A company that equips shared workshops and schools needs an open-frame laser engraver and cutter for full-size sheets of plywood, leather and acrylic. It places the machines, keeps them running with its own technicians and pays for the repairs. Wearing parts must therefore come off with hand tools, and the protective glass and the cooling parts must be reachable without taking the machine apart.

The machine stands on an ordinary bench, in a supervised laser room with eyewear and fume extraction. It runs for several hours a day. Staff lift it off when the bench is needed for other work. The sheet must lie on a support that lets smoke escape and keeps the beam off the bench. An air jet has to keep the cut clear. A user at the front edge must be able to kill beam and motion with one push.

The room supplies 24 V DC and compressed air through 6 mm tube. The buyer may later fit a heavier laser head.

| Need | Target or limit |
|---|---|
| Machines a year | 500 |
| Working area | 1000 x 1000 mm |
| Optical power | 40 W |
| Working speed | 5000 mm/min |
| Line width in focus | 0.2 mm at most |
| Thickness of work | up to 50 mm |
| Room on the bench, all travel included | 1400 x 1400 mm |
| Mass without the sheet support | 12 kg at most |
| Allowance for a heavier head | 0.6 kg |
| Supply | 24 V DC, 160 W |
| Air | 1.2 bar, 6 mm tube |
| Room temperature | up to 30 °C |
| Emergency stop | one push at the front edge cuts laser and motors |

# The design

## A square metre on a 1.4 m bench

The bench limit settles the layout. A moving table would need about 2 m of bench for 1 m of travel, so the sheet lies still and a beam carries the head over it.

The supply settles the light source. A gas tube turns roughly a tenth of its input into light, so 40 W would need about 400 W. Laser diodes give the same light from about 100 W and are small enough to ride on the beam.

The frame is four 20 x 40 V-slot rails, 1135 x 1138 mm, with a fifth as the beam. The slots guide the wheels, hold the belts and take the nuts, so no separate guides are needed. The worst beam load is carriage, head and allowance, about 2.35 kg or 23 N at mid-span. With the 40 mm side upright the section has about 48,000 mm⁴, so the sag is 23 x 1138³ / (48 x 69,000 x 48,000) = 0.2 mm. A 20 x 20 rail has a seventh of that stiffness and would sag 1.5 mm.

## Driving both ends of the beam

A screw of 8 mm lead would turn at 625 rpm for 5000 mm/min. A 6.5 mm core over 1.1 m starts to whirl near 650 rpm. Belts have no such limit. Each belt is fixed at both ends of its rail and lies in the slot. The motor rides with the truck and climbs along it, which avoids a return strand and separate idlers.

A 20-tooth pulley on 2 mm pitch moves 40 mm a turn, so full speed is only 125 rpm. The NEMA 17 motors hold 0.59 N m at 2 A. At 1.7 A that is about 0.5 N m / 6.37 mm = 79 N standing still. I count on 50 N at speed and rate each belt at 26 N. The moving beam is estimated at 5 kg, so 1 m/s² takes 5 N of the 52 N that the two side belts give together. The rest covers wheels and drag chains.

One motor with a cross shaft would keep the ends in step. On the side motors' axis, though, that shaft would run into the front of the carriage's own pulley. Two motors run in step electrically instead.

## Wheels that can be set and replaced

Each truck has four acetal wheels on 625 bearings. The two upper axles carry the weight and sit in fixed holes. The two lower ones have eccentrics with 0.6 mm offset, which take out play and wear.

The truck plates are 8 mm acrylic, cut by laser. Aluminium would be stiffer, but these plates need no tooling and no coating. Their weak point is pressure under the axles. At 0.4 N m an M5 axle clamps with 0.4 / (0.2 x 0.005) = 400 N. The eccentric's face bears on 32 mm², so the acrylic sees 13 MPa. Washers 15 mm across spread the load under the screw heads. Creep at that pressure, in plates warmed by the motors, isn't worked out. The clamping force that remains must be known before release, or the plates become aluminium.

## Clearances that set the frame

Travel is 1002 mm each way between mechanical stops. At the ends of the cross travel the carriage plates reach 543 mm from the middle, and the side pulleys begin at 553 mm. With the head lowered into a front corner, its shell passes the corner bracket by about 1.5 mm.

The beam's middle stands 115 mm above that of the side rails. At the rear, the carriage motor then clears the controller's cover screws by 2.6 mm.

The honeycomb bed is 1080 x 1090 x 22 mm and has an aluminium floor that stops the beam. It slides in between the feet, 10 mm clear each side, up to two nylon sleeves under the rear rail. Pushed 1 mm in between the rear feet, it would leave only 1 mm of honeycomb before the beam's front limit, and a bought bed can be a little short. The sleeves stop it 18 mm further forward. Work thicker than 13 mm will not pass under the rails and is laid in from above.

## Forty watts in a head of 48 x 44 mm

Eight 5.5 W diodes at 2.8 A instead of 3 A give about 41 W. Two banks at 17.4 V take 2 x 17.4 x 2.8 = 97 W, so about 56 W becomes heat. The diodes sit in one copper block between two finned sinks, under a 40 mm fan. A thermistor in the block shuts the diodes down from 60 °C.

Mirrors stack each bank's four beams, and a polarising cube joins the banks. Two cylinder lenses widen the slow axis three times, so the 0.045 mm emitter gives 0.045 x 40 / 4 / 3 = 0.15 mm at the work.

Focus is set by hand on a dovetail slide with 60 mm of travel, from the bed's face upward. A motor there would add weight and another lead for a setting made once a job. A thumb screw locks it.

## Air, leads and the stop

Air enters at the head's side, runs down a duct in the rear sink and leaves round the beam. It also keeps smoke off the protective window. Two drag chains, of 65 and 57 links, carry hose and leads. The far side motor's lead crosses inside the beam.

A 30 mm mushroom button stands outside the front left corner, where the beam's trucks never come. The first contact drops the switched 24 V and the logic's 5 V, and the second drops the 5 V as well. So neither a failed power switch nor a stuck contact can alone keep the laser on.

IEC 60825-1 asks for a key switch and a connector for a door contact on a class 4 laser. Without them anyone could start the open beam, or walk in on it. It also asks for an emission warning and a beam stop or attenuator; neither is in the model yet, and both must be added. The key switch stands beside the mushroom, and the door contact's socket is on the controller board. Both are in series with the emergency stop, and either drops both voltages. When the circuit closes again, the machine restarts idle. The socket's plug comes with the machine and is wired to the door contact by the technician who places it; with the socket empty the machine stays off.

## Making 500 a year

Rails, focus slide and rear sink are sawn from extrusions. Flat parts are cut by laser, and steel brackets are also bent, so a change needs no new tool. Spacers, eccentrics, wheels and nozzle are turned. Only the corner bracket is die-cast, because 4,000 a year are needed. Motors, belts, chains, bearings, optics and bed are bought.

## Assembly and repair

The rear rail takes the bed's stops, then the frame is screwed together and squared by its diagonals. The side trucks roll on and their belts are threaded before the feet close the rail ends. The carriage rolls onto the beam, and the beam is screwed between the side plates. The beam's belt, head, chains and controller follow.

For service, two screws free the shield. The nozzle then unscrews and releases the window. Two more screws and a plug free fan and cap with the head in place. Belts are held by one set screw at each end.

## Check against the brief

- **Volume, 500:** processes chosen for it; not costed.
- **Area:** met, 1002 x 1002 mm between stops, all over honeycomb. With the bed against its stops, 19 mm of it is to spare at the front and 57 mm at the rear. The bed is loose, so it must not be pulled further forward than that, or the beam can burn the bench. A catch that holds it in place is still missing and must be added.
- **Smoke:** missed. The sheet shuts the honeycomb's cells above and the floor shuts them below. The honeycomb must stand clear of the floor, and the rim needs openings.
- **Optical power:** missed. 41 W leaves the diodes, and losses in the glass will probably bring the work a little under 40 W; how far is to be measured. A stronger type of diode, with no wider a stripe and within the plugs' 3 A, must make up the measured loss. The sinks or the fan must grow upward with its heat, as the block has only 4 K to spare and the shell only 1.5 mm beside the corner bracket.
- **Speed:** 125 rpm is easy for the motors; drag of the chains to be tested.
- **Line width:** 0.15 mm calculated across the slow axis; the other axis to be tested.
- **Work thickness:** met, focus reaches 60 mm above the bed.
- **Bench room:** met, 1250 mm wide and 1290 mm deep, from the belt's tail in front to the air union behind.
- **Mass:** 9.6 kg estimated; to be weighed.
- **Heavier head:** beam sag is 0.2 mm by calculation; focus lock, wheels and the beam's twist to be tested.
- **Supply:** the head takes 24 x 4.5 = 108 W, which leaves 52 W for the motors, less what the stronger diodes add; to be tested.
- **Air:** the passages are laid out for 1.2 bar and a 6 mm tube; flow to be tested.
- **Temperature:** the block is estimated 26 K above the room, so 56 °C at 30 °C. That is only 4 K below the cut-out; to be tested. The diodes' cans run 4 K hotter than the block, and their life at that heat, for several hours a day, must be had from the maker.
- **Emergency stop:** the circuit is laid out for it; to be tested on the first machine.
- **Hand-tool repair:** met for window, fan, belts and wheels. With the fan off, the sinks can be blown out from above.

Some weak spots stay open. There are no limit switches, so the origin is set by hand and lost steps go unnoticed. The two side motors can skew the beam if one stalls. Each motor needs a limit switch and a stall check that shuts off the laser, unless the buyer agrees to do without; he is still to be asked. Acrylic plates can crack if overtightened. The beam is open, so even with key and door contact safety depends on the supervised room. Light is also missing at the work. The model that follows doesn't have the stronger diodes and their cooling yet, nor the emission warning, the beam stop or attenuator, the bed's catch and its way out for smoke. It can't be released until all of these are in.

design.py (build123d, millimetres) builds the pieces and their assembly, and ends with product, the parts list, where each made piece names the folder of its shop programs. Its other words: bodies: what moves as one, the first standing still; joins: how the copies of a body hold; joints: a tree, each at 0 in the pose drawn; stops: copies that meet at the end of a range; couples: gears, screws, belts and cables; cables: drawn only; order: each copy with the way it comes from, and how far; show: about six seconds of the product at work; beside: lies by the product; slings: cloth or cord fast to two bodies; yearly: how many are made in a year; spec: the ratings, loads, sizes and flows of such a product; drives: what moves each axis; tools: tool points with their payload; tolerances: datums, sizes and fits that matter, by piece. Part 1 of 4:

FILE: design.py
"""Open-frame diode laser engraver, 1000 x 1000 mm, with a 40 W head and air assist."""

import math

from build123d import *


# Rails: 20 x 40 V-slot, slot 6
RAIL_W, RAIL_H, RAIL_R = 20, 40, 1.5
LONG_RAIL, CROSS_RAIL = 1138, 1095
SLOT_W, SLOT_MOUTH, SLOT_LIP = 6.2, 9.2, 1.8
SLOT_ROOM, SLOT_FLOOR, SLOT_DEEP = 11, 5.5, 6.2
RAIL_BORE, RAIL_TAP_DEEP = 4.2, 15
RAIL_WEB = 1.5
RAIL_TOP = 75
RAIL_X, RAIL_Z = (CROSS_RAIL + RAIL_W) / 2, RAIL_TOP - RAIL_H / 2
RAIL_END, CROSS_Y = LONG_RAIL / 2, (LONG_RAIL - RAIL_W) / 2
CORE = RAIL_W / 2  # the two cores, and the side slots, lie this far from the rail's middle

# Holes
CLEAR = {2.5: 2.9, 3: 3.4, 4: 4.5, 5: 5.5}
PITCH = {2.5: 0.45, 3: 0.5, 4: 0.7, 5: 0.8}
SUNK = {3: (6.72, 1.86), 4: (8.96, 2.48)}  # ISO 10642 heads: diameter and depth
LEAD_IN = 0.3  # at the mouth of a seat
NUT_UNDER, NUT_RIB = 2.7, 1.3  # slot nuts, below and above their shoulders

# Corner bracket 2028
BRACKET_LEG, BRACKET_W, BRACKET_WALL, BRACKET_RIB = 28, 19.8, 3, 2.6
BRACKET_SCREW, BRACKET_SLOT = 18, 11
BRACKET_DRAFT, BRACKET_CORE_DRAFT = 1.2, 4

# Acrylic plates
PLATE, PLATE_R = 8, 4
FOOT_W, FOOT_ARM, FOOT_TOE, FOOT_R = 47, 19, (2, 13), 2  # an arm along the cross rail, and a leg as wide as the side rail, which tapers to its toe
FOOT_NUT, FOOT_BOLT, FOOT_HOLES = 35, 9, (16, 31)
LEAD_NOTCH = (4, 3.4)  # the emergency stop's lead passes the foot inside the side plate's way
NOTCH_W, NOTCH_DEEP = 8, 2.5
SIDE_W, SIDE_R, PLATE_W = 76, 2, 84
SIDE_LOW, SIDE_HIGH = 42, 138  # below and above the rail's middle
BEAM_UP = 115  # from the rail's middle
BEAM_BACK = 5  # behind the wheels' middle, so that the lowered head has its 1000 between the corner brackets
CARRIAGE_HIGH, FRONT_LOW, REAR_LOW = 42, 62, 65  # above and below the beam's middle
WAY_D, BELT_WAY, BUSH_BARB = 8, 20.5, 0.4  # holes for the far motor's lead and the belt's tail
GUIDE_D, GUIDE_X, GUIDE_DOWN = 12, 30, 50  # hose and laser lead pass through both carriage plates, clear of the right Y drive

# Wheels, each on two 625 bearings
WHEEL_D, WHEEL_W, WHEEL_CROWN = 24, 10.2, 6
BEARING_BORE, BEARING_D, BEARING_W, BEARING_LAND = 5, 16, 5, 8.5
WHEEL_SEAT, WHEEL_RIB_D, SHIM_T = 15.92, 14, 1  # the rib between the bearings keeps the tyre on
WHEEL_STACK = 2 * BEARING_W + SHIM_T
Y_WHEEL_U, X_WHEEL_U = 20, 30  # along the rail
PRELOAD = 0.08  # set by the eccentrics
WHEEL_V = RAIL_H / 2 + WHEEL_D / 2 - (SLOT_MOUTH - WHEEL_CROWN) / 2 - PRELOAD  # both flanks lie in the V
SPACER_D, SPACER_BORE, Y_SPACER, X_SPACER = 10, 5.1, 6, 8
COLLAR_D, COLLAR_H, COLLAR_HOLE = 7.1, 2, 7.2
ECCENTRIC_OFF = 0.6  # 0.8 would leave the collar too thin to drill
FLOAT_HOLE = 6.4  # in the front plate an eccentric's screw has room for its whole throw
WASHER_BORE, WASHER_T, HEAD_WASHER_D, NUT_WASHER_D = 5.3, 1, 15, 10  # ISO 7093 and ISO 7089; the axles are tightened to 0.4 N m over their lock nuts' running torque, 13 MPa on the acrylic
Y_GAP, X_GAP = Y_SPACER + WHEEL_STACK / 2, X_SPACER + WHEEL_STACK / 2  # from the rail's middle to a plate
X_OUT = X_GAP + PLATE

# NEMA 17 stepper, 42 x 48
MOTOR_S, MOTOR_L, MOTOR_FRONT, MOTOR_REAR = 42.3, 48, 8, 9
MOTOR_HOLES, MOTOR_TAP, MOTOR_PILOT, PILOT_HOLE = 31, 4.5, 22, 22.5
SHAFT_D, SHAFT_L, SHAFT_FLAT = 5, 24, 4.5
ROTOR_D, STATOR_BORE, STATOR_YOKE, POLE_W, COIL_W = 25.8, 26, 37, 4, 9
MOTOR_SOCKET = (16, 6.5, 5)  # JST PH, six ways: width, thickness, height
Y_MOTOR_V, X_MOTOR_V = 70, 44  # from the rail's middle

# GT2 pulley, 20 teeth, and belt, 6 wide
TEETH, BELT_PITCH, BELT_W = 20, 2, 6
PULLEY_R = TEETH * BELT_PITCH / (2 * math.pi)
PULLEY_D, PULLEY_HUB, PULLEY_FLANGE, PULLEY_FACE = 16, 7, 1, 7
BELT_OUT, BELT_LAND, BELT_TOOTH = 0.38, 0.25, 0.75  # back and land from the pitch line; tooth height
BELT_RUN = WHEEL_V - WHEEL_D / 2 - BELT_OUT  # the pitch line under the wheels
BELT_PINCH = RAIL_H / 2 - SLOT_DEEP + (BELT_W - SLOT_FLOOR) / 2 + BELT_LAND + BELT_TOOTH  # and under a set screw
BELT_TAIL, BELT_END, CLAMP_U = 19.8, 600, 561  # a tail runs out over the rail's end, to pull on
REAR_CLAMP_U = RAIL_END - 3  # at the rear the Y belts and their T-nuts end flush with the rails
X_CLAMP_U = 544  # under the beam a driver reaches the belt screws inboard of the Y pulleys and rails
CLAMP_SCREW_L = 6
CLAMP_TOP = BELT_PINCH + BELT_OUT + CLAMP_SCREW_L

GANTRY_Y, CARRIAGE_X, HEAD_Z = -107, 63, 105
BEAM_Y, BEAM_Z = GANTRY_Y + BEAM_BACK, RAIL_Z + BEAM_UP

# Travel: between its stops the head clears rails and corner brackets at any height of focus
TRAVEL = 1002
X_END = TRAVEL / 2
Y_REAR = round(REAR_CLAMP_U - 2.5 - math.sqrt((WHEEL_D / 2) ** 2 - (WHEEL_V - CLAMP_TOP) ** 2) - Y_WHEEL_U, 1)  # the wheels meet the belt screws
Y_FRONT = Y_REAR - TRAVEL
BUFFER_D, BUFFER_L = 15, 12  # nylon end stops, under the Y rails and behind the beam; they bridge the slot's mouth, and are tightened to 0.6 N m

# Drag chains, 10 x 20 inside, and their holders
LINK, CHAIN_W, CHAIN_H, CHAIN_IN_W, CHAIN_IN_H = 20, 27, 15, 20, 10
CHAIN_BAR, CHAIN_PIN, CHAIN_END, CHAIN_END_HOLE, CHAIN_FLOOR = 9, 5, 24, 16, 1.5
TONGUE_L, TONGUE_W, TONGUE_Y, TIE_AT = 6.5, 19.6, (-6.3, -3), 25.5  # strain relief at each chain end
TIE_W, TIE_T, TIE_HEAD = 2.5, 1, (5, 3.6, 4.7)
Y_LINKS, X_LINKS, X_LOOP_R, X_LOOP_Z = 65, 57, 19, 166  # at the left stop the X loop ends short of the side plate, and its lane lies behind that plate
X_SAG = ((480, 200), (340, 183), (220, 178), (20, 179), (-120, 180))  # x and z of the upper run
HOLDER_T, HOLDER_W, LONG_LEG, SHORT_LEG, HOLDER_PITCH = 3, 24, 41, 33, 12  # the X chain lies on the long leg, the Y chain on the short one
LONG_HOLES, SHORT_HOLES = [[leg - (CHAIN_W + s * HOLDER_PITCH) / 2 for s in (1, -1)] for leg in (LONG_LEG, SHORT_LEG)]
SHELF = 151.5  # both holders' undersides, over the motors
Y_HOLDER_U = (HOLDER_W - SIDE_W) / 2  # at the front edge of the right side plate; the other is in the middle of the rear carriage plate
POST_X = X_END + (PLATE_W + HOLDER_W) / 2  # the post's foot on the beam is the carriage's right stop
POST_RISE, POST_BACK, POST_LEAN = 27, 31, 10  # its web stands behind the carriage, and leans toward it
POST_TOP = BEAM_Z + RAIL_H / 2 + POST_RISE
Y_CHAIN_X, X_CHAIN_Y = RAIL_END + PLATE + SHORT_LEG - CHAIN_W / 2, BEAM_Y + X_OUT + LONG_LEG - CHAIN_W / 2
PAD_L, PAD_W, PAD_T = 35, 25, 5
ANCHOR_T, ANCHOR_W, ANCHOR_H, ANCHOR_L, ANCHOR_DEEP, ANCHOR_SIDE = 2, 30, 33, 62, 30, 9
ANCHOR_HOLE = 18  # behind the foot

# Focus slide; t runs forward from the front plate
DOVE_W, DOVE_NECK, DOVE_CHANNEL, DOVE_ANGLE = 38, 31, 16, 30
DOVE_FACE, DOVE_EDGE, DOVE_SHOULDER, DOVE_BACK = 4.3, 8.5, 9, 13  # t
DOVE_MID = (DOVE_FACE + DOVE_EDGE) / 2
DOVE_PLAY, STRIP_ROOM = 0.05, 0.9
BLOCK_W, BLOCK_FLOOR, BLOCK_T, BLOCK_BOSS = 49.6, 4, 12.4, 6.8  # the axles' washers pass beside it
BLOCK_LOW, BLOCK_L, BLOCK_HOLES = 33, 85, (15, 54)
FOCUS_UP, FOCUS_DOWN = 3, 57  # at the lower stop the focus lies on the bed's face
SLIDE_L = BLOCK_L + FOCUS_UP + FOCUS_DOWN
BLOCK_Z = BEAM_Z - BLOCK_LOW
SLIDE_Z = BLOCK_Z - FOCUS_UP
STOP_HOLE, STOP_DEEP, STRIP_DEEP = (12.5, 7.6), 8, 5
STOP_SCREW_L, STOP_FLANGE = 6, (9.4, 0.8)
STRIP_T, STRIP_W, STRIP_L, STRIP_TAB, STRIP_TAB_W, STRIP_HOLE = 0.5, 4, 84, 7, 6, 4.4
THUMB_Z, THUMB_L, KNOB_D, KNOB_L = 80.5, 10, 8, 12

# Laser head; z runs up from the nozzle plate's underside
SHELL_W, SHELL_D, SHELL_WALL, SHELL_R, SHELL_Z, SHELL_L = 48, 44, 1.5, 3, 8, 133
CAP_T, GRILLE_RADII, GRILLE_SLOT = 2, (11.5, 17.5), 4  # the slots lie over the blades
SHIELD_T, SHIELD_H = 2, 31
SHIELD_SCREW = (-5.5, 4)  # y and z
BASE_W, BASE_D, BASE_H, BASE_SCREW, BASE_EAR = 44, 20, 16, 14, 24  # nozzle plate
NOZZLE_THREAD, NOZZLE_PITCH, NOZZLE_STUD, NOZZLE_L = 14, 1, 5, 23
BASE_THREAD, BASE_SPOT, PASSAGE_END, PASSAGE_TAP = 6.5, (6, 3.2), 5, 7
KEEPER_DEEP, SHIELD_DEEP, BASE_DEEP = 5, 5, 9  # tapped holes
NOZZLE_RELIEF = (1.6, 0.8)  # width and depth
NOZZLE_FLANGE, NOZZLE_BODY, NOZZLE_TIP = (18, 4), (16, 10), 4.5  # diameter and reach; the flange is knurled
NOZZLE_BORES = ((8, 8), (5, 15), (2.5, NOZZLE_L + 1))
GALLERY_D, GALLERY_L, NOZZLE_LAND = 10.5, 2.6, 12.5  # the air's way round the nozzle, and the land above it
WINDOW_D, WINDOW_T, WINDOW_SEAT, APERTURE = 12.7, 1, 10.5, 10
WINDOW_RING, WINDOW_GAP = (10, 1.5), 1.2  # the nozzle squeezes this O-ring by 20% against the window
NOZZLE_TOP = WINDOW_SEAT - WINDOW_T - WINDOW_GAP
LENS_D, LENS_SEAT, LENS_Z, FOCUS_GAP = 12, 12.1, 12, 3  # the focus lies so far below the nozzle
DUCT_D, DUCT_R, DUCT_ANGLE, AIR_D = 3, 19.5, 32, 2.5
AIR_Z = NOZZLE_STUD + GALLERY_L / 2
DUCT = (DUCT_R * math.cos(math.radians(DUCT_ANGLE)), DUCT_R * math.sin(math.radians(DUCT_ANGLE)))
SEAL_RING, SEAL_SEAT = (3, 1), (5.4, 0.75)  # squeezed by 25%
ELBOW_Y, ELBOW_Z, ELBOW_HOLE = 10.5, 112, 10
ELBOW_BODY, ELBOW_AXIS, ELBOW_REACH, HOSE_D, UNION_L = 12.8, 13, 21, 6, 36  # push-in fittings
PORT_DEEP, PLUG_DEEP, ELBOW_DEEP, ELBOW_RUN = 10, 5.5, 5.3, 1.3  # tapped in the heat sinks
BENCH_W, BENCH_D, BENCH_L = 36, 14, 65  # copper diode block
BENCH_ROOM, BENCH_END, BENCH_FLOOR, BENCH_R, BENCH_EXIT = 20, 8, 4, 2.5, 10
DIODE_D, DIODE_FLANGE, DIODE_CAN, DIODE_CAN_L, DIODE_BORE = 9, 1.5, 6.6, 3.4, 7  # TO-5
DIODE_SEAT = 8.95  # H7: a press fit on the TO-5 flange, 9 +0/-0.025
DIODE_LEAD, DIODE_LEADS = 2.5, 2.54  # cropped 2 short of the shell; the joints are covered with silicone
DIODE_DEEP, EMITTER = 5.1, 3.9  # from the flange's back to the bore's floor and to the chip's facet
DIODE_Z = [22 + 10 * k for k in range(4)]
KEEPER_T, KEEPER_W, KEEPER_END = 1, 12, 4  # diode clamps
KEEPER_SCREWS = (DIODE_Z[0] - 7.5, DIODE_Z[-1] + 7.5)
BARREL_THREAD, BARREL_PITCH, BARREL_AT, BARREL_STUD, BARREL_HEX = 5, 0.5, 5.5, 2.8, (5.5, 0.8)  # a collimator is focused by turning its barrel
COLLIMATOR_D, COLLIMATOR_F, COLLIMATOR_T, COLLIMATOR_INDEX = 3, 4, 1.5, 1.6  # each beam leaves it 0.7 square
PRISM, PRISM_L, FOLD, CUBE, CUBE_Z, BEAM_STEP, BANK_X = 2, 5, 5, 5, 13.5, 1.1, 5.4  # the beams are stacked along their fast axis
OPTICS_H, WAVE_T, WAVE_Z = 7, 1, 16.7
# Two cylinder lenses widen the slow axis three times: the 0.045 stripe gives a spot of 0.045 x 40 / 4 / 3 = 0.15
CONCAVE_F, CONVEX_F, GLASS_INDEX = 4, 12, 1.525
CYLINDER_W, CONCAVE_T, CONCAVE_EDGE, CONVEX_T, CONVEX_Z = 6, 1, 1.6, 2.5, 2.7
CONCAVE_Z = CONVEX_Z + CONVEX_F - CONCAVE_F - (CONCAVE_T + CONVEX_T) / GLASS_INDEX  # their flat faces look at each other
NEST_T, NEST_PLAY = 0.5, 0.1  # the frame that locates the optics
PROBE_D, PROBE_L, PROBE_HOLE, PROBE_Y = 2.9, 5, 3, -3  # thermistor in the block's top
SINK_W, SINK_D, SINK_BASE, SINK_RIB, SINK_BOSS = 44, 13.3, 3, 7, (13, 7)
FIN_T, FIN_PITCH, PORT_R, PORT_SLIT, SINK_SPOT = 0.9, 2.6, 3, 1.4, 8  # rear sink
FINS = [(SINK_RIB / 2 + SINK_BOSS[0]) / 2 + k * FIN_PITCH for k in (-1, 0, 1)]
SKIVED, SKIVED_T, SKIVED_PITCH, SKIVED_H, SINK_EAR = 32, 0.3, 1.4, 10.2, 7.5  # front sink
FRONT_SINK_W = (SKIVED - 1) * SKIVED_PITCH + SKIVED_T
SINK_SCREWS = [(s * FINS[1], z) for z in (BENCH_END / 2, BENCH_L - BENCH_END / 2) for s in (-1, 1)]
FAN_S, FAN_T, FAN_HOLES, FAN_BORE, FAN_HUB = 40, 20, 32, 37.4, 21
FAN_Z = SHELL_Z + SHELL_L - FAN_T
REAR_SINK_L = FAN_Z - BASE_H
SHELL_Y = BENCH_D / 2 + SINK_D + SHELL_WALL - SHELL_D / 2  # the rear sink lies on the shell's back
HEAD_Y = BEAM_Y - X_OUT - DOVE_BACK - SHELL_Y - SHELL_D / 2
HEAD_SCREWS = (40, 70, 100)
PCB_T, PCB_R, PCB_HOLE, PCB_SPACER = 1.6, 2, 3.2, 3
DRIVER_W, DRIVER_H, DRIVER_Z, DRIVER_HOLES = 42, 36, 101, 28
DRIVER_TOP = BENCH_D / 2 - PCB_SPACER - PCB_T
DIODE_PORT, PROBE_PORT, FAN_PORT = (-11, -13.8), (17, -14.3), (16, 13.8)
HEAD_PORT = SHELL_W / 2 - SHELL_WALL - 0.5  # the socket's mouth; the plug stands 5.7 out of the shell, with its latch
PLUG_WINDOW = (11, 14, 2.5)

# Controller
BOARD_L, BOARD_W, BOARD_HOLES = 96, 46, (88, 38)
CONTROL_X, CONTROL_Y = 475, 568
TRAY_T, TRAY_LEFT, TRAY_RIGHT, TRAY_W, TRAY_EAR = 3, 74, 61, 48, 16
TRAY_SCREWS = (-62, 55)
BUTTON_AT, BUTTON_D, BUTTON_HOLE, BUTTON_TRAVEL, BUTTON_DEEP = (-61, 12), 12, 12.2, 1.5, 23  # stop button, which switches the machine off at the controller
POST_H, COVER_T = 15, 3
BOARD_Z = RAIL_TOP + TRAY_T + PCB_SPACER
MOTOR_PORTS = (32.5, 19, 5.5)  # right Y, left Y, X
LASER_PORT, SUPPLY_PORT, USB_PORT, STOP_PORT = -8.5, -22.3, -35, -6
MODULES, MODULE_Y = (31.5, 15, -1.5), -10.5
XH4, PH4, VH3 = (12.4, 11.5, 6.1), (9.9, 7.6, 4.8), (11.8, 15.4, 8.5)  # JST side-entry sockets: width, depth, height
XH4_TOP, XH2_TOP, PH2_TOP = (12.4, 7, 5.8), (7.4, 7, 5.8), (5.9, 6, 4.5)  # JST top-entry sockets: width, height, thickness
XH_PITCH, PH_PITCH = 2.5, 2
MICRO_FIT, MICRO_FIT_OUT, PEG_D, PEG_BACK = (12.7, 9.9, 5.6), 7.7, 3, 4.6  # Micro-Fit 3.0, three ways; its plug's grip; its peg, behind the mouth
XT30, XT30_PITCH = (10.2, 13.1, 5.2), 5
DOOR, DOOR_PORT = (9, 9.2, 7.25), 5.6  # header for a screw plug, 3.81 pitch, two ways; at the board's right end
VH_PITCH, VH_REACH, POWER_HOLE = 3.96, 13.4, 1.7  # its pins lie so far behind the mouth
PLUG_IN, PLUG_OUT, CATCH_AT, CATCH_L, CATCH_H = 5, 3, 2, 1.6, 0.4

# Emergency stop, 16 mm, on the outside of the front left corner, where neither gantry nor beam comes
MUSHROOM_Y, MUSHROOM_Z = -551, 24
MUSHROOM_D, MUSHROOM_H, MUSHROOM_RISE, MUSHROOM_STEM, MUSHROOM_TRAVEL = 30, 14, 27, 13.12, 4
ARROW_R, ARROW_W, ARROW_DEEP, SWITCH_PANEL = 5.7, 1.05, 0.7, 2
SWITCH_D, SWITCH_HOLE, SWITCH_L, SWITCH_COLLAR, SWITCH_NUT = 16, 16.2, 9.5, (20, 5), 4
CONTACT_W, CONTACT_L, CONTACT_DEEP, CONTACT_SPAN, CONTACT_TAB = 8.8, 17.8, 28, 13.3, (2.8, 0.5, 6)
STAY_W, STAY_OUT, STAY_LOW, STAY_WEB, STAY_TOP, STAY_PITCH = 55, 20, 8, 49, 72.5, 18  # its bracket
STAY_EDGE, KEY_AT, KEY_BOW = 17, 28, (18, 20, 2)  # the bracket's front edge and the key switch, from the mushroom's axis; the key's width, height and thickness
SLOT_COVERS, SIDE_COVER_Y, REAR_COVER_X = (1060, 830), 20, -60  # slot covers over its lead, in the left and the rear rail
SLOT_COVER_LEG, SLOT_COVER_BARB = 0.6, 0.4

# Honeycomb bed and the sheet that is being cut
BED_W, BED_D, BED_H, BED_Y, BED_SIDE, BED_EDGE = 1080, 1090, 22, 6, 10, 1  # the honeycomb lies under the whole field
BED_STOP_X, BED_STOP_L = 520, 20  # sleeves under the rear rail, which reach 7 below the bed's face
BED_FLOOR = 0.8  # it stops the beam
CELL, CELL_WALL = 9.5, 0.5
BED_SLICES = 13  # the core is bonded from slices
SLICE_D = (BED_D - BED_SIDE - BED_EDGE) / BED_SLICES
SHEET_W, SHEET_D, SHEET_T = 1075, 1072, 3

UP, DOWN = (Align.CENTER, Align.CENTER, Align.MIN), (Align.CENTER, Align.CENTER, Align.MAX)
X, Y, Z = Vector(1, 0, 0), Vector(0, 1, 0), Vector(0, 0, 1)
BOTH = (-1, 1)


def at(x, y, z, up=Z, along=None):
    """The place of a piece whose z points along up, and whose x along along."""
    return Plane((x, y, z), x_dir=along, z_dir=up).location


def grid(width, height, x=0, y=0):
    return [(x + s * width / 2, y + t * height / 2) for t in BOTH for s in BOTH]


def bore(d, deep):
    Cylinder(d / 2, deep, align=DOWN, mode=Mode.SUBTRACT)


def drilled(d, deep, point=140):
    """A blind hole that ends in the drill's point."""
    tip = d / 2 / math.tan(math.radians(point / 2))
    bore(d, deep)
    with Locations((0, 0, -deep)):
        Cone(0, d / 2, tip, align=DOWN, mode=Mode.SUBTRACT)


def tapped(d, deep):
    """A blind thread, drilled three pitches deeper."""
    bore(d, deep)
    drilled(d - PITCH[d], deep + 3 * PITCH[d])


def lead_in(d):
    Cone(d / 2, d / 2 + LEAD_IN, LEAD_IN, align=DOWN, mode=Mode.SUBTRACT)


def holes(d, points):
    with Locations(*points):
        Circle(d / 2, mode=Mode.SUBTRACT)


def outline(points):
    """A polygon from corners (x, y) or (x, y, radius)."""
    with BuildSketch(mode=Mode.PRIVATE) as sketch:
        turn = sum(a[0] * b[1] - a[1] * b[0] for a, b in zip(points, points[1:] + points[:1]))
        Polygon(*[p[:2] for p in (points if turn > 0 else points[::-1])], align=None)
        for r in sorted({p[2] for p in points if len(p) > 2}):
            fillet([v for v in sketch.vertices() if any(p[2:] == (r,) and math.dist(p[:2], (v.X, v.Y)) < 1e-6 for p in points)], r)
    return sketch.sketch


def mirrored(half):
    """The corners of a section from those of its right half."""
    return half + [(-p[0], *p[1:]) for p in reversed(half)]


# ---------------------------------------------------------------- frame


def rail_section():
    """The V-slot section: six slots, two bored cores, and the void between them."""
    vee, slope = (SLOT_MOUTH - SLOT_W) / 2, (SLOT_ROOM - SLOT_FLOOR) / 2
    slot = mirrored([(SLOT_MOUTH / 2, 0), (SLOT_W / 2, vee), (SLOT_W / 2, SLOT_LIP), (SLOT_ROOM / 2, SLOT_LIP, 0.4), (SLOT_ROOM / 2, SLOT_DEEP - slope, 0.4), (SLOT_FLOOR / 2, SLOT_DEEP, 0.4)])
    side = [(RAIL_W / 2 - deep, y - across, *r) for y in (-CORE, CORE) for across, deep, *r in slot]
    top = [(across, RAIL_H / 2 - deep, *r) for across, deep, *r in slot]
    half = [(RAIL_W / 2, -RAIL_H / 2, RAIL_R), *side, (RAIL_W / 2, RAIL_H / 2, RAIL_R), *top]
    wall, waist = RAIL_W / 2 - SLOT_LIP, CORE - SLOT_ROOM / 2 - RAIL_WEB
    void = [(wall, waist, 0.4), (wall - 2.2, waist, 0.4), (SLOT_FLOOR / 2, SLOT_DEEP, 0.4)]
    with BuildSketch(mode=Mode.PRIVATE) as section:
        add(outline(half + [(-x, -y, *r) for x, y, *r in half]))
        add(outline(mirrored([(x, -y, r) for x, y, r in reversed(void)] + void)), mode=Mode.SUBTRACT)
        holes(RAIL_BORE, [(0, -CORE), (0, CORE)])
    return section.sketch


def rail(length, tapped_ends):
    with BuildPart() as part:
        extrude(rail_section(), amount=length / 2, both=True)
        if tapped_ends:
            with Locations(*[at(0, y, s * length / 2, s * Z) for s in BOTH for y in (-CORE, CORE)]):
                bore(5, RAIL_TAP_DEEP)
    return part.part


def make_long_rail():
    return rail(LONG_RAIL, True)


def make_cross_rail():
    return rail(CROSS_RAIL, False)


BRACKET_PARTING = BRACKET_LEG * math.sqrt(0.5)  # the die opens along the legs' bisector, z


def bracket_body():
    """The solid wedge: its apex at the origin, the legs at 45 degrees."""
    k, lean, tip = math.sqrt(0.5), math.tan(math.radians(BRACKET_DRAFT)), BRACKET_WALL * math.sqrt(0.5)
    top, half = BRACKET_PARTING + tip, BRACKET_W / 2
    with BuildPart() as body:
        with BuildSketch(Plane.XZ):
            add(outline([(0, 0, 1.5), *mirrored([(BRACKET_LEG * k, BRACKET_PARTING), (BRACKET_LEG * k - tip, top, 1)])]))
        extrude(amount=half, both=True)
        with BuildSketch(Plane.YZ):
            add(outline(mirrored([(half - lean * BRACKET_PARTING, 0), (half, BRACKET_PARTING), (half - 3 * lean * tip, top)])))
        extrude(amount=BRACKET_LEG, both=True, mode=Mode.INTERSECT)
    return body.part


def bracket_core():
    """The pocket between the ribs, with the pins that form both screw slots."""
    k, lean = math.sqrt(0.5), math.tan(math.radians(BRACKET_CORE_DRAFT))
    floor, top, half = BRACKET_WALL / k, BRACKET_LEG, BRACKET_W / 2 - BRACKET_RIB
    with BuildPart() as core:
        with BuildSketch(Plane.XZ):
            add(outline([(0, floor, 2), (top - floor, top), (floor - top, top)]))
        extrude(amount=BRACKET_W, both=True)
        with BuildSketch(Plane.YZ):
            add(outline(mirrored([(half - lean * BRACKET_PARTING, 0), (half + lean * (top - BRACKET_PARTING), top)])))
        extrude(amount=BRACKET_LEG, both=True, mode=Mode.INTERSECT)
        fillet([e for e in core.edges() if e.center().Z < top - 1 and abs(e.center().Y) > 1], 1)
        for s in BOTH:
            with BuildSketch(Plane.XY.offset(floor)), Locations((s * (BRACKET_SCREW - BRACKET_WALL / 2) * k, 0)):
                RectangleRounded(BRACKET_SLOT * k - 0.6, CLEAR[5] - 0.6, 1.5)
            extrude(amount=top - floor, taper=-BRACKET_CORE_DRAFT)
    return core.part


def make_corner_bracket():
    body, core = bracket_body(), bracket_core()
    with BuildPart() as bracket:
        add(body)
        add(core, mode=Mode.SUBTRACT)
    return bracket.part


def make_foot():
    (outer, inner), under = FOOT_TOE, RAIL_TOP - RAIL_H
    corners = [(outer, 0), (inner, 0), (RAIL_W, under), (FOOT_W, RAIL_TOP - FOOT_ARM), (FOOT_W, RAIL_TOP), (0, RAIL_TOP)]
    with BuildPart() as foot:  # x runs inward from the frame's side, y up from the table
        with BuildSketch():
            add(outline([(*corner, FOOT_R) for corner in corners] + [(0, under)]))
            holes(CLEAR[5], [(CORE, RAIL_Z - CORE), (CORE, RAIL_Z + CORE), (FOOT_NUT, RAIL_Z + CORE)])
            holes(CLEAR[4], [(FOOT_BOLT, z) for z in FOOT_HOLES])
            with Locations((CORE, RAIL_TOP)):
                Rectangle(NOTCH_W, 2 * NOTCH_DEEP, mode=Mode.SUBTRACT)  # the belt's tail
            with Locations((0, RAIL_Z - CORE)):
                SlotOverall(2 * LEAD_NOTCH[1], LEAD_NOTCH[0], mode=Mode.SUBTRACT)
        extrude(amount=PLATE)
    return foot.part


# ---------------------------------------------------------------- carriages


def axle_holes(u, eccentrics, d):
    """The two upper axles are fixed and carry the weight; the lower ones, at y = eccentrics, have holes of d round the collars' axes."""
    holes(SPACER_BORE, [(s * u, -eccentrics) for s in BOTH])
    holes(d, [(s * (u + ECCENTRIC_OFF), eccentrics) for s in BOTH])


def motor_holes(v):
    holes(PILOT_HOLE, [(0, v)])  # NEMA 17
    holes(CLEAR[3], grid(MOTOR_HOLES, MOTOR_HOLES, 0, v))


def make_side_plate():
    with BuildPart() as plate:  # x runs to the rear, y up from the rail's middle
        with BuildSketch():
            with Locations((0, (SIDE_HIGH - SIDE_LOW) / 2)):
                RectangleRounded(SIDE_W, SIDE_HIGH + SIDE_LOW, SIDE_R)
            axle_holes(Y_WHEEL_U, -WHEEL_V, COLLAR_HOLE)
            motor_holes(Y_MOTOR_V)
            holes(CLEAR[5], [(BEAM_BACK, BEAM_UP + s * CORE) for s in BOTH])
            holes(WAY_D, [(BEAM_BACK, BEAM_UP), (BEAM_BACK, BEAM_UP - BELT_WAY)])
            holes(CLEAR[4], [(Y_HOLDER_U, SHELF - RAIL_Z + h) for h in LONG_HOLES])
        extrude(amount=PLATE)
    return plate.part


def carriage_plate(rear):
    low = REAR_LOW if rear else FRONT_LOW
    with BuildPart() as plate:  # x runs to the left, y down from the beam's middle
        with BuildSketch():
            with Locations((0, (low - CARRIAGE_HIGH) / 2)):
                RectangleRounded(PLATE_W, low + CARRIAGE_HIGH, PLATE_R)
            axle_holes(X_WHEEL_U, WHEEL_V, COLLAR_HOLE if rear else FLOAT_HOLE)
            holes(GUIDE_D, [(-GUIDE_X, GUIDE_DOWN)])
            if rear:
                motor_holes(X_MOTOR_V)
                holes(CLEAR[4], [(0, BEAM_Z - SHELF - h) for h in SHORT_HOLES])
            else:
                holes(CLEAR[4], grid(*BLOCK_HOLES))
        extrude(amount=PLATE)
    return plate.part


def make_front_plate():
    return carriage_plate(False)


def make_rear_plate():
    return carriage_plate(True)


def make_wheel():
    r, w, flank, seat = WHEEL_D / 2, WHEEL_W / 2, (WHEEL_W - WHEEL_CROWN) / 2, WHEEL_SEAT / 2
    half = [(WHEEL_RIB_D / 2, SHIM_T / 2), (seat, SHIM_T / 2), (seat, w - LEAD_IN), (seat + LEAD_IN, w), (r - flank, w), (r, w - flank)]
    with BuildPart() as wheel:
        with BuildSketch(Plane.XZ):
            add(outline(half + [(x, -z) for x, z in reversed(half)]))
        revolve(axis=Axis.Z)
    return wheel.part


def sleeve(d, hole, length, edge=0):
    with BuildPart() as part:
        Cylinder(d / 2, length, align=UP)
        if edge:
            chamfer(part.edges().filter_by(GeomType.CIRCLE), edge)
        Cylinder(hole / 2, length, align=UP, mode=Mode.SUBTRACT)
    return part.part


def make_short_spacer():
    return sleeve(SPACER_D, SPACER_BORE, Y_SPACER, 0.3)


def make_long_spacer():
    return sleeve(SPACER_D, SPACER_BORE, X_SPACER, 0.3)


def eccentric_corners(length):
    """The turned outline, radius and height: collar, then the hexagon with its corners broken."""
    flat, corner = SPACER_D / 2, SPACER_D / 2 + 1
    return [(COLLAR_D / 2 - 0.15, -COLLAR_H), (COLLAR_D / 2, 0.15 - COLLAR_H), (COLLAR_D / 2, 0), (flat - 0.2, 0), (corner, 0.7), (corner, length - 0.7), (flat - 0.2, length)]


def eccentric(length):
    with BuildPart() as part:
        with BuildSketch(Plane.XZ):
            add(outline([(0, -COLLAR_H), *eccentric_corners(length), (0, length)]))
        revolve(axis=Axis.Z)
        with BuildSketch():
            RegularPolygon(SPACER_D / 2, 6, major_radius=False)
        extrude(amount=length, both=True, mode=Mode.INTERSECT)
        with Locations((-ECCENTRIC_OFF, 0, length)):
            bore(SPACER_BORE, length + COLLAR_H)
    return part.part


def make_short_eccentric():
    return eccentric(Y_SPACER)


def make_long_eccentric():
    return eccentric(X_SPACER)


def make_holder():
    t = HOLDER_T
    with BuildPart() as holder:  # the outer corner is the y axis; the long leg runs along x, the short one along z
        with BuildSketch(Plane.XZ):
            add(outline([(0, 0, 2 * t), (LONG_LEG, 0), (LONG_LEG, t), (t, t, t), (t, SHORT_LEG), (0, SHORT_LEG)]))
        extrude(amount=HOLDER_W / 2, both=True)
        fillet(holder.edges().filter_by(Axis.Z).group_by(Axis.X)[-1] + holder.edges().filter_by(Axis.X).group_by(Axis.Z)[-1], PLATE_R)
        with Locations(*[at(h, 0, t) for h in LONG_HOLES], *[at(t, 0, h, X) for h in SHORT_HOLES]):
            bore(CLEAR[4], t)
    return holder.part


POST_END, POST_HOLES = X_OUT + LONG_LEG, [(-POST_LEAN, X_OUT + h) for h in LONG_HOLES]


def post_corners(start, low, high, end, *radius):
    """The post's strip from start to end, which steps aside between low and high."""
    left = [(-HOLDER_W / 2, start, *radius), (-HOLDER_W / 2, low), (-HOLDER_W / 2 - POST_LEAN, high), (-HOLDER_W / 2 - POST_LEAN, end, *radius)]
    return left + [(x + HOLDER_W, *rest) for x, *rest in reversed(left)]


def make_chain_post():
    t, back, top = HOLDER_T, POST_BACK, POST_RISE
    with BuildPart() as post:  # the foot lies on the beam's top slot, y runs to the rear, and the chain hangs under the shelf
        with BuildSketch(Plane.YZ):
            add(outline([(-CORE, 0), (back, 0, 2 * t), (back, top - t, t), (POST_END, top - t), (POST_END, top), (back - t, top, 2 * t), (back - t, t, t), (-CORE, t)]))
        extrude(amount=HOLDER_W + POST_LEAN, both=True)
        with BuildSketch(Plane.XZ):
            add(outline(post_corners(-t, 2 * t, top - 2 * t, top + t)))
        extrude(amount=2 * POST_END, both=True, mode=Mode.INTERSECT)
        ends = post.edges().filter_by(Axis.Z).group_by(Axis.Y)
        fillet(ends[0] + ends[-1], PLATE_R)
        with Locations((0, 0, t)):
            bore(CLEAR[5], t)
        with Locations(*[(x, y, top) for x, y in POST_HOLES]):
            bore(CLEAR[4], t)
    return post.part


ANCHOR_X = RAIL_X + CORE - FOOT_BOLT - ANCHOR_SIDE
ANCHOR_SHELF = [(ANCHOR_W, 4 * ANCHOR_T), (ANCHOR_L, 4 * ANCHOR_T, PLATE_R), (ANCHOR_L, ANCHOR_DEEP, PLATE_R), (ANCHOR_W, ANCHOR_DEEP)]
ANCHOR_BOLTS = [(Y_CHAIN_X - ANCHOR_X + s * HOLDER_PITCH / 2, ANCHOR_HOLE) for s in BOTH]


def make_anchor():
    t = ANCHOR_T
    with BuildPart() as anchor:  # the upright lies on the rear right foot, the shelf on the pad
        with BuildSketch(Plane.YZ):
            add(outline([(0, 0, 2 * t), (ANCHOR_DEEP, 0), (ANCHOR_DEEP, t), (t, t, t), (t, ANCHOR_H), (0, ANCHOR_H)]))
        extrude(amount=ANCHOR_W)
        with BuildSketch():
            add(outline(ANCHOR_SHELF))
            holes(CLEAR[4], ANCHOR_BOLTS)
        extrude(amount=t)
        with Locations(*[at(ANCHOR_SIDE, t, z - PAD_T, Y) for z in FOOT_HOLES]):
            bore(CLEAR[4], t)
    return anchor.part


STAY_SCREWS = [(RAIL_Z + CORE, s * STAY_PITCH / 2) for s in BOTH]


def make_stop_bracket():
    t, out, web = HOLDER_T, STAY_OUT, STAY_WEB
    with BuildPart() as bracket:  # x runs up from the table, z out from the rail's side
        with BuildSketch(Plane.XZ.offset(STAY_EDGE)):
            add(outline([(STAY_TOP, 0), (STAY_TOP, t), (web + t, t, t), (web + t, out, 2 * t), (STAY_LOW, out), (STAY_LOW, out - t), (web, out - t, t), (web, 0, 2 * t)]))
        extrude(amount=-STAY_W)
        ends = bracket.edges().filter_by(Axis.Z).group_by(Axis.X)
        fillet(ends[0] + ends[-1], PLATE_R)
        with Locations(*[(x, y, t) for x, y in STAY_SCREWS]):
            bore(CLEAR[5], t)
        with Locations((MUSHROOM_Z, 0, out)):
            bore(SWITCH_HOLE, t)
        with Locations((MUSHROOM_Z, KEY_AT, out)):
            bore(BUTTON_HOLE, t)
    return bracket.part


def make_pad():
    with BuildPart() as pad:
        with BuildSketch():
            RectangleRounded(PAD_L, PAD_W, 2)
        extrude(amount=PAD_T)
    return pad.part


# ---------------------------------------------------------------- focus slide

DOVE_SIN, DOVE_COS = math.sin(math.radians(DOVE_ANGLE)), math.cos(math.radians(DOVE_ANGLE))


def flank_x(t, off=0):
    """Half the dovetail's width at t, on a line that stands off its flank."""
    return DOVE_W / 2 - (DOVE_EDGE - t) * DOVE_SIN / DOVE_COS + off / DOVE_COS


def off_flank(off):
    """A point on the thumb screw's axis."""
    return flank_x(DOVE_MID) + off * DOVE_COS, DOVE_MID - off * DOVE_SIN


THUMB_WAY = Vector(DOVE_COS, -DOVE_SIN, 0)


def slide_rail_corners():
    return mirrored([(DOVE_CHANNEL / 2, DOVE_SHOULDER, 0.5), (DOVE_CHANNEL / 2, DOVE_FACE, 0.5), (flank_x(DOVE_FACE), DOVE_FACE, 0.5), (DOVE_W / 2, DOVE_EDGE), (DOVE_W / 2, DOVE_SHOULDER), (DOVE_NECK / 2, DOVE_SHOULDER, 0.4), (DOVE_NECK / 2, DOVE_BACK, 0.5)])


def make_slide_rail():
    with BuildPart() as part:
        with BuildSketch():
            add(outline(slide_rail_corners()))
        extrude(amount=SLIDE_L)
        with Locations(*[at(0, DOVE_BACK, HEAD_Z + z - SLIDE_Z, Y) for z in HEAD_SCREWS]):
            bore(CLEAR[3], DOVE_BACK)
        with Locations(*[at(s * STOP_HOLE[0], STOP_HOLE[1], z, way) for z, way in ((0, -Z), (SLIDE_L, Z)) for s in BOTH]):
            tapped(4, STOP_DEEP)
    return part.part


def slide_block_corners():
    lip, (x, t) = DOVE_SHOULDER + DOVE_PLAY, off_flank(BLOCK_BOSS)
    bevel = lambda y: x + (y - t) * DOVE_SIN / DOVE_COS
    side = lambda off: [(bevel(0), 0, 0.5), (BLOCK_W / 2, t + (BLOCK_W / 2 - x) * DOVE_COS / DOVE_SIN, 0.5), (BLOCK_W / 2, BLOCK_T, 2), (DOVE_NECK / 2 + 0.5, BLOCK_T, 0.5), (DOVE_NECK / 2 + 0.5, lip, 0.4), (flank_x(lip, off), lip), (flank_x(BLOCK_FLOOR, off), BLOCK_FLOOR, 0.4)]
    return side(STRIP_ROOM) + [(-p[0], *p[1:]) for p in reversed(side(DOVE_PLAY))]


BLOCK_SCREWS = grid(*BLOCK_HOLES, 0, BLOCK_LOW)


def countersunk(d, through):
    bore(CLEAR[d], through)
    Cone(d / 2, SUNK[d][0] / 2, SUNK[d][1], align=DOWN, mode=Mode.SUBTRACT)


def make_slide_block():
    with BuildPart() as block:
        with BuildSketch():
            add(outline(slide_block_corners()))
        extrude(amount=BLOCK_L)
        with Locations(*[at(x, BLOCK_FLOOR, z, Y) for x, z in BLOCK_SCREWS]):
            countersunk(4, BLOCK_FLOOR)
        with Locations(at(*off_flank(BLOCK_BOSS), THUMB_Z, THUMB_WAY)):
            bore(3, BLOCK_BOSS - STRIP_ROOM)
        with Locations(at(*off_flank(STRIP_HOLE), 0, -Z)):
            tapped(2.5, STRIP_DEEP)
    return block.part


def make_locking_strip():
    t = STRIP_T
    with BuildPart() as strip:  # the long leg lies on the flank, x = 0; the tab under the block, z = 0
        with BuildSketch(Plane.XZ):
            add(outline([(0, -t, 2 * t), (STRIP_TAB, -t), (STRIP_TAB, 0), (t, 0, t), (t, STRIP_L), (0, STRIP_L)]))
        extrude(amount=STRIP_W / 2, both=True)
        with BuildSketch(Plane.XY.offset(-t)), Locations(((STRIP_TAB + 4 * t) / 2, 0)):
            Rectangle(STRIP_TAB - 4 * t, STRIP_TAB_W)
        extrude(amount=t)
        with Locations((STRIP_HOLE, 0, 0)):
            bore(CLEAR[2.5], t)
    return strip.part


# ---------------------------------------------------------------- laser head


ELBOW_PORT, PLUG_PORT = (ELBOW_Y - SHELL_Y, ELBOW_Z - SHELL_Z), (DRIVER_TOP - MICRO_FIT[2] / 2 - SHELL_Y, DRIVER_Z - SHELL_Z)


def make_shell():
    with BuildPart() as shell:
        with BuildSketch():
            RectangleRounded(SHELL_W, SHELL_D, SHELL_R)
            RectangleRounded(SHELL_W - 2 * SHELL_WALL, SHELL_D - 2 * SHELL_WALL, SHELL_R - SHELL_WALL, mode=Mode.SUBTRACT)
        extrude(amount=SHELL_L)
        with Locations(*[at(0, SHELL_D / 2, z - SHELL_Z, Y) for z in HEAD_SCREWS]):
            bore(CLEAR[3], SHELL_WALL)
        with BuildSketch(Plane.YZ.offset(SHELL_W / 2)):
            with Locations(ELBOW_PORT):
                Circle(ELBOW_HOLE / 2)
            with Locations(PLUG_PORT):
                RectangleRounded(*PLUG_WINDOW)  # the laser's plug
        extrude(amount=-SHELL_WALL, mode=Mode.SUBTRACT)
    return shell.part


def make_head_cap():
    with BuildPart() as cap:
        with BuildSketch():
            with Locations((0, SHELL_Y)):
                RectangleRounded(SHELL_W, SHELL_D, SHELL_R)
            holes(CLEAR[3], grid(FAN_HOLES, FAN_HOLES))
            for r in GRILLE_RADII:  # fan grille
                spoke = math.degrees(math.asin((GRILLE_SLOT + CAP_T) / 2 / r))
                for turn in (45, 135, 225, 315):
                    SlotArc(CenterArc((0, 0), r, turn + spoke, 90 - 2 * spoke), GRILLE_SLOT, mode=Mode.SUBTRACT)
        extrude(amount=CAP_T)
    return cap.part


def make_shield():
    t, w, d = SHIELD_T, SHELL_W / 2, SHELL_D / 2
    with BuildPart() as shield:  # open toward the beam
        with BuildSketch():
            add(outline(mirrored([(w, -d, 2 * t), (w, d), (w - t, d), (w - t, t - d, t)])))
        extrude(amount=-SHIELD_H)
        with Locations(*[at(s * w, SHIELD_SCREW[0] - SHELL_Y, SHIELD_SCREW[1] - SHELL_Z, s * X) for s in BOTH]):
            bore(CLEAR[3], t)
    return shield.part


DUCT_WAY = Vector(*DUCT, 0).normalized()


def nozzle_plate_corners():
    """A bar with an ear under the air duct; the ear's end is square to the air passage."""
    c, s, w, d, half = DUCT_WAY.X, DUCT_WAY.Y, BASE_W / 2, BASE_D / 2, 4.5
    return [(-w, -d, 2), (w, -d, 2), (w, (BASE_EAR - w * c) / s), (BASE_EAR * c - half * s, BASE_EAR * s + half * c, 1), ((d * c - half) / s, d, 6), (-w, d, 2)]


def make_nozzle_plate():
    with BuildPart() as plate:
        with BuildSketch():
            add(outline(nozzle_plate_corners()))
        extrude(amount=BASE_H)
        with Locations(at(0, 0, 0, -Z)):
            bore(NOZZLE_THREAD, BASE_THREAD)
            lead_in(NOZZLE_THREAD)
            bore(NOZZLE_THREAD - NOZZLE_PITCH, WINDOW_SEAT)
        with Locations((0, 0, BASE_H)):
            bore(APERTURE, BASE_H)
            bore(LENS_SEAT, BASE_H - LENS_Z)
            lead_in(LENS_SEAT)
        with Locations(*[at(s * BASE_SCREW, 0, 0, -Z) for s in BOTH]):
            bore(CLEAR[3], BASE_H)
            bore(*BASE_SPOT)
        with Locations((*DUCT, BASE_H)):
            bore(*SEAL_SEAT)
            drilled(AIR_D, BASE_H - AIR_Z + 2)
        with Locations(at(*(DUCT_WAY * BASE_EAR + Z * AIR_Z), DUCT_WAY)):
            bore(AIR_D, BASE_EAR - PASSAGE_END)
            bore(3, PASSAGE_TAP)
        with Locations(*[at(s * BASE_W / 2, *SHIELD_SCREW, s * X) for s in BOTH]):
            tapped(3, SHIELD_DEEP)
    return plate.part


def nozzle_corners():
    r, (relief, deep) = NOZZLE_THREAD / 2, NOZZLE_RELIEF
    (flange, rim), (body, neck) = NOZZLE_FLANGE, NOZZLE_BODY
    return [(r - 0.7, NOZZLE_STUD), (r, NOZZLE_STUD - 0.7), (r, relief), (r - deep, relief), (r - deep, 0), (flange / 2, 0), (flange / 2, -rim), (body / 2, -rim - 1), (body / 2, -neck), (NOZZLE_TIP / 2, -NOZZLE_L)]


def make_nozzle():
    land, neck, under = NOZZLE_LAND / 2, GALLERY_D / 2, NOZZLE_STUD + GALLERY_L
    collar = [(land, NOZZLE_TOP), (land, under), (neck, under), (neck, NOZZLE_STUD)]
    with BuildPart() as nozzle:
        with BuildSketch(Plane.XZ):
            add(outline([(0, NOZZLE_TOP), *collar, *nozzle_corners(), (0, -NOZZLE_L)]))
        revolve(axis=Axis.Z)
        for d, reach in NOZZLE_BORES:
            with Locations((0, 0, NOZZLE_TOP)):
                drilled(d, NOZZLE_TOP + reach)
        with Locations(at(*(DUCT_WAY * GALLERY_D + Z * AIR_Z), DUCT_WAY)):
            bore(AIR_D, 2 * GALLERY_D)
    return nozzle.part


def optics_room(play=0):
    """The pocket that the front sink shuts, with the channel that leads the beam out at its foot."""
    with BuildSketch(mode=Mode.PRIVATE) as room:
        with Locations((0, BENCH_L / 2)):
            RectangleRounded(BENCH_ROOM - 2 * play, BENCH_L - 2 * (BENCH_END + play), BENCH_R)
        with Locations((0, BENCH_END)):
            Rectangle(BENCH_EXIT - 4 * play, 2 * (BENCH_END - play))
    return room.sketch

def make_diode_block():
    with BuildPart() as block:
        Box(BENCH_W, BENCH_D, BENCH_L, align=UP)
        with BuildSketch(Plane.XZ.offset(-BENCH_FLOOR)):
            add(optics_room())
        extrude(amount=BENCH_D, mode=Mode.SUBTRACT)
        with Locations(*[at(s * BENCH_W / 2, 0, z, s * X) for s in BOTH for z in DIODE_Z]):
            bore(DIODE_SEAT, DIODE_FLANGE)
            lead_in(DIODE_SEAT)
            bore(DIODE_BORE, DIODE_DEEP)
            bore(BARREL_THREAD, (BENCH_W - BENCH_ROOM) / 2 + 1)
        with Locations(*[at(s * BENCH_W / 2, 0, z, s * X) for s in BOTH for z in KEEPER_SCREWS]):
            tapped(3, KEEPER_DEEP)
        with Locations(*[at(x, BENCH_D / 2, z, Y) for x, z in SINK_SCREWS]):
            bore(3, BENCH_D)
        with Locations((0, PROBE_Y, BENCH_L)):
            drilled(PROBE_HOLE, PROBE_L)
        with Locations(*[at(s * BASE_SCREW, 0, 0, -Z) for s in BOTH]):
            tapped(3, BASE_DEEP)
    return block.part


# Side, x and z of each mirror's knife edge: the left bank's four beams come down side by side on the axis, the right bank's at BANK_X
KNIFE_EDGES = [(s, x - s * (k - 1) * BEAM_STEP, z - BEAM_STEP / 2) for s, x in ((-1, 0), (1, BANK_X)) for k, z in enumerate(DIODE_Z)]
CONVEX_R = CONVEX_F * (GLASS_INDEX - 1)


def sag(r, off):
    """How far an arc of radius r has fallen at off from its crown."""
    return r - math.sqrt(r * r - off * off)


def make_optics_frame():
    foot = CONVEX_T - sag(CONVEX_R, BENCH_FLOOR - NEST_T)
    windows = [(x + s * PRISM / 2, z + PRISM_L / 2, PRISM, PRISM_L) for s, x, z in KNIFE_EDGES] + [
        (0, WAVE_Z - WAVE_T / 2, CUBE, 2 * WAVE_T),
        (BANK_X / 2, CUBE_Z, BANK_X + CUBE, CUBE),
        (0, CONCAVE_Z + CONCAVE_EDGE / 2, CYLINDER_W, CONCAVE_EDGE),
        (0, CONVEX_Z - foot / 2, CYLINDER_W, foot),
    ]
    with BuildPart() as frame:  # it lies on the pocket's floor, y up the block; each optic stands in a window
        with BuildSketch():
            add(optics_room(NEST_PLAY))
            for x, z, wide, high in windows:
                with Locations((x, z)):
                    Rectangle(wide + 2 * NEST_PLAY, high + 2 * NEST_PLAY, mode=Mode.SUBTRACT)
        extrude(amount=NEST_T)
    return frame.part


def make_diode_clamp():
    low, high = KEEPER_SCREWS
    with BuildPart() as clamp:  # x runs up the block
        with BuildSketch():
            with Locations(((low + high) / 2, 0)):
                RectangleRounded(high - low + 2 * KEEPER_END, KEEPER_W, 2)
            holes(DIODE_BORE, [(z, 0) for z in DIODE_Z])
            holes(CLEAR[3], [(z, 0) for z in KEEPER_SCREWS])
        extrude(amount=KEEPER_T)
    return clamp.part


PORT_Y, SINK_DUCT = (FAN_HOLES - BENCH_D) / 2, (DUCT[0], DUCT[1] - BENCH_D / 2)


def sink_section():
    """Base, middle rib, six fins, and at each side an air duct and an open screw port."""
    w, (boss, high), tip = SINK_W / 2, SINK_BOSS, SINK_D - 0.2
    half = [(w, 0), (w, tip - 1, 0.4), (w - FIN_T, tip - 1, 0.4), (w - FIN_T, high, 0.4), (boss, high), (boss, SINK_BASE, 0.5)]
    for x in reversed(FINS):
        half += [(x + FIN_T / 2, SINK_BASE, 0.5), (x + FIN_T / 2, tip, 0.4), (x - FIN_T / 2, tip, 0.4), (x - FIN_T / 2, SINK_BASE, 0.5)]
    half += [(SINK_RIB / 2, SINK_BASE, 0.5), (SINK_RIB / 2, SINK_D, 0.5)]
    with BuildSketch(mode=Mode.PRIVATE) as section:
        add(outline(mirrored(half)))
        with Locations(*[(s * FAN_HOLES / 2, PORT_Y) for s in BOTH]):
            Circle(PORT_R)
            Rectangle(2 * PORT_R, PORT_R, align=(Align.CENTER, Align.MAX))
            Circle((3 - PITCH[3]) / 2, mode=Mode.SUBTRACT)
            Rectangle(PORT_SLIT, PORT_R, align=(Align.CENTER, Align.MIN), mode=Mode.SUBTRACT)
        holes(DUCT_D, [(s * SINK_DUCT[0], SINK_DUCT[1]) for s in BOTH])
    return section.sketch


RIB_HOLES = [z - BASE_H for z in (*HEAD_SCREWS, DRIVER_Z - DRIVER_HOLES / 2, DRIVER_Z + DRIVER_HOLES / 2)]


def make_rear_sink():
    length = REAR_SINK_L
    with BuildPart() as sink:
        extrude(sink_section(), amount=length, dir=Z)
        for x, z in SINK_SCREWS:
            with Locations(at(x, SINK_D, z, Y, Z)):
                bore(CLEAR[3], SINK_D)
                bore(SINK_SPOT, SINK_D - SINK_BASE)
                if min(z, length - z) < SINK_SPOT:  # the fins' stubs are milled off to the end
                    with Locations((math.copysign(SINK_SPOT / 2, z - length / 2), 0)):
                        Box(SINK_SPOT, SINK_SPOT, SINK_D - SINK_BASE, align=DOWN, mode=Mode.SUBTRACT)
        with Locations(*[(s * FAN_HOLES / 2, PORT_Y, length) for s in BOTH]):
            bore(3, PORT_DEEP)
        with Locations(*[at(0, SINK_D, z, Y) for z in RIB_HOLES]):
            bore(3, SINK_D)
        with Locations((*SINK_DUCT, length)):
            bore(4, PLUG_DEEP)
        with Locations(at(SINK_W / 2, ELBOW_Y - BENCH_D / 2, ELBOW_Z - BASE_H, X)):
            bore(5, ELBOW_DEEP)
            drilled(5 - PITCH[5], ELBOW_DEEP + ELBOW_RUN)
    return sink.part


def make_front_sink():
    with BuildPart() as sink:  # skived fins between two ears for the screws
        Box(FRONT_SINK_W, SINK_BASE, BENCH_L, align=(Align.CENTER, Align.MIN, Align.MIN))
        with Locations((0, SINK_BASE + SKIVED_H / 2, BENCH_L / 2)), GridLocations(SKIVED_PITCH, 0, SKIVED, 1):
            Box(SKIVED_T, SKIVED_H, BENCH_L - 2 * SINK_EAR)
        with Locations(*[at(x, SINK_BASE, z, Y) for x, z in SINK_SCREWS]):
            bore(CLEAR[3], SINK_BASE)
    return sink.part


# ---------------------------------------------------------------- boards and their housing

DRIVER_SCREWS = [(0, s * DRIVER_HOLES / 2) for s in BOTH]


def flat(length, width, thick, hole, points, pins=(), pin_hole=POWER_HOLE):
    with BuildPart() as part:
        with BuildSketch():
            RectangleRounded(length, width, PCB_R)
            holes(hole, points)
            for pin in pins:
                holes(pin_hole, [pin])
        extrude(amount=thick)
    return part.part


def make_driver_board():
    return flat(DRIVER_W, DRIVER_H, PCB_T, PCB_HOLE, DRIVER_SCREWS, [(HEAD_PORT - PEG_BACK, 0)], PEG_D)


def make_controller_board():
    laser = [(LASER_PORT + k * VH_PITCH, BOARD_W / 2 - VH_REACH) for k in (-1, 0, 1)]
    supply = [(SUPPLY_PORT + s * XT30_PITCH / 2, BOARD_W / 2 - XT30[1]) for s in BOTH]
    return flat(BOARD_L, BOARD_W, PCB_T, PCB_HOLE, grid(*BOARD_HOLES), laser + supply)


def make_controller_cover():
    return flat(BOARD_L, BOARD_W, COVER_T, CLEAR[3], grid(*BOARD_HOLES))


def make_controller_base():
    slot = CROSS_Y - CONTROL_Y
    edge, w, ear = BOARD_L / 2 + 1, TRAY_W / 2, TRAY_EAR / 2
    with BuildPart() as base:
        with BuildSketch():
            add(outline([(-TRAY_LEFT, slot - ear, 4), (-edge, slot - ear, 2), (-edge, -w, 2), (edge, -w, 2), (edge, slot - ear, 2), (TRAY_RIGHT, slot - ear, 4), (TRAY_RIGHT, slot + ear, 4), (edge, slot + ear, 2), (edge, w, 2), (-TRAY_LEFT, w, 4)]))
            holes(CLEAR[5], [(x, slot) for x in TRAY_SCREWS])
            holes(BUTTON_HOLE, [BUTTON_AT])
        extrude(amount=TRAY_T)
        with Locations(*[at(x, y, 0, -Z) for x, y in grid(*BOARD_HOLES)]):
            countersunk(3, TRAY_T)
    return base.part


# ---------------------------------------------------------------- bought: fasteners

HEADS = {"cap": {3: (5.5, 3), 5: (8.5, 5)}, "button": {3: (5.7, 1.65), 4: (7.6, 2.2)}, "pan": {2.5: (5, 2.1), 3: (5.6, 2.4), 4: (8, 3.1), 5: (9.5, 3.7)}}


def make_screw(kind, d, length):
    with BuildPart() as screw:
        Cylinder(d / 2, length, align=DOWN)
        chamfer(screw.edges().sort_by(Axis.Z)[0], 0.12 * d)
        high = 0
        if kind == "sunk":
            Cone(d / 2, SUNK[d][0] / 2, SUNK[d][1], align=DOWN)
        elif kind != "set":
            wide, high = HEADS[kind][d]
            Cylinder(wide / 2, high, align=UP)
            fillet(screw.edges().sort_by(Axis.Z)[-1], high * {"cap": 0.1, "pan": 0.5, "button": 0.8}[kind])
        with BuildSketch(Plane.XY.offset(high)):
            if kind == "pan":
                Rectangle(d, d / 5)
                Rectangle(d / 5, d)
            else:
                RegularPolygon(d * (0.4 if kind == "cap" else 0.25 if kind == "set" else 0.31), 6, major_radius=False)
        extrude(amount=-0.35 * d, mode=Mode.SUBTRACT)
    return screw.part


def make_stop_screw():
    with BuildPart() as screw:  # ISO 7380-2: the flange overlaps the block's floor by 1.1
        add(make_screw("button", 4, STOP_SCREW_L))
        Cylinder(STOP_FLANGE[0] / 2, STOP_FLANGE[1], align=UP)
    return screw.part


def make_nut(d, across, high, collar=0):
    with BuildPart() as nut:
        with BuildSketch():
            RegularPolygon(across / 2, 6, major_radius=False)
        extrude(amount=high - collar)
        if collar:  # holds the nylon ring
            Cylinder(across / 2 - 0.2, high, align=UP)
        Cylinder(d / 2, high, align=UP, mode=Mode.SUBTRACT)
    return nut.part


def make_slot_nut(length):
    """For slot 6; its shoulders, z = 0, bear under the lips, and the slot runs along x."""
    with BuildPart() as nut:
        with BuildSketch(Plane.YZ):
            add(outline(mirrored([(3.9, -NUT_UNDER), (5, 1.1 - NUT_UNDER), (5, 0), (2.9, 0), (2.9, NUT_RIB)])))
        extrude(amount=length / 2, both=True)
        with Locations((0, 0, NUT_RIB)):
            bore(5, NUT_RIB + NUT_UNDER)
    return nut.part


def make_thumb_screw():
    with BuildPart() as screw:  # the tip is the origin
        with Locations((0, 0, THUMB_L)):
            Cylinder(KNOB_D / 2, KNOB_L, align=UP)
        chamfer(screw.edges().filter_by(GeomType.CIRCLE), 0.6)
        with Locations((0, 0, THUMB_L)), PolarLocations(KNOB_D / 2, 20):
            Box(0.5, 0.5, KNOB_L, rotation=(0, 0, 45), align=UP, mode=Mode.SUBTRACT)
        Cylinder(1.5, THUMB_L, align=UP)
    return screw.part


def make_bearing_inner():
    return sleeve(BEARING_LAND, BEARING_BORE, BEARING_W)


def make_bearing_outer():
    with BuildPart() as ring:  # with its balls and shields
        Cylinder(BEARING_D / 2, BEARING_W, align=UP)
        with Locations((0, 0, BEARING_W), at(0, 0, 0, -Z)):
            bore(BEARING_D - 2.4, 0.3)
            bore(BEARING_LAND + 0.1, BEARING_W)
    return ring.part
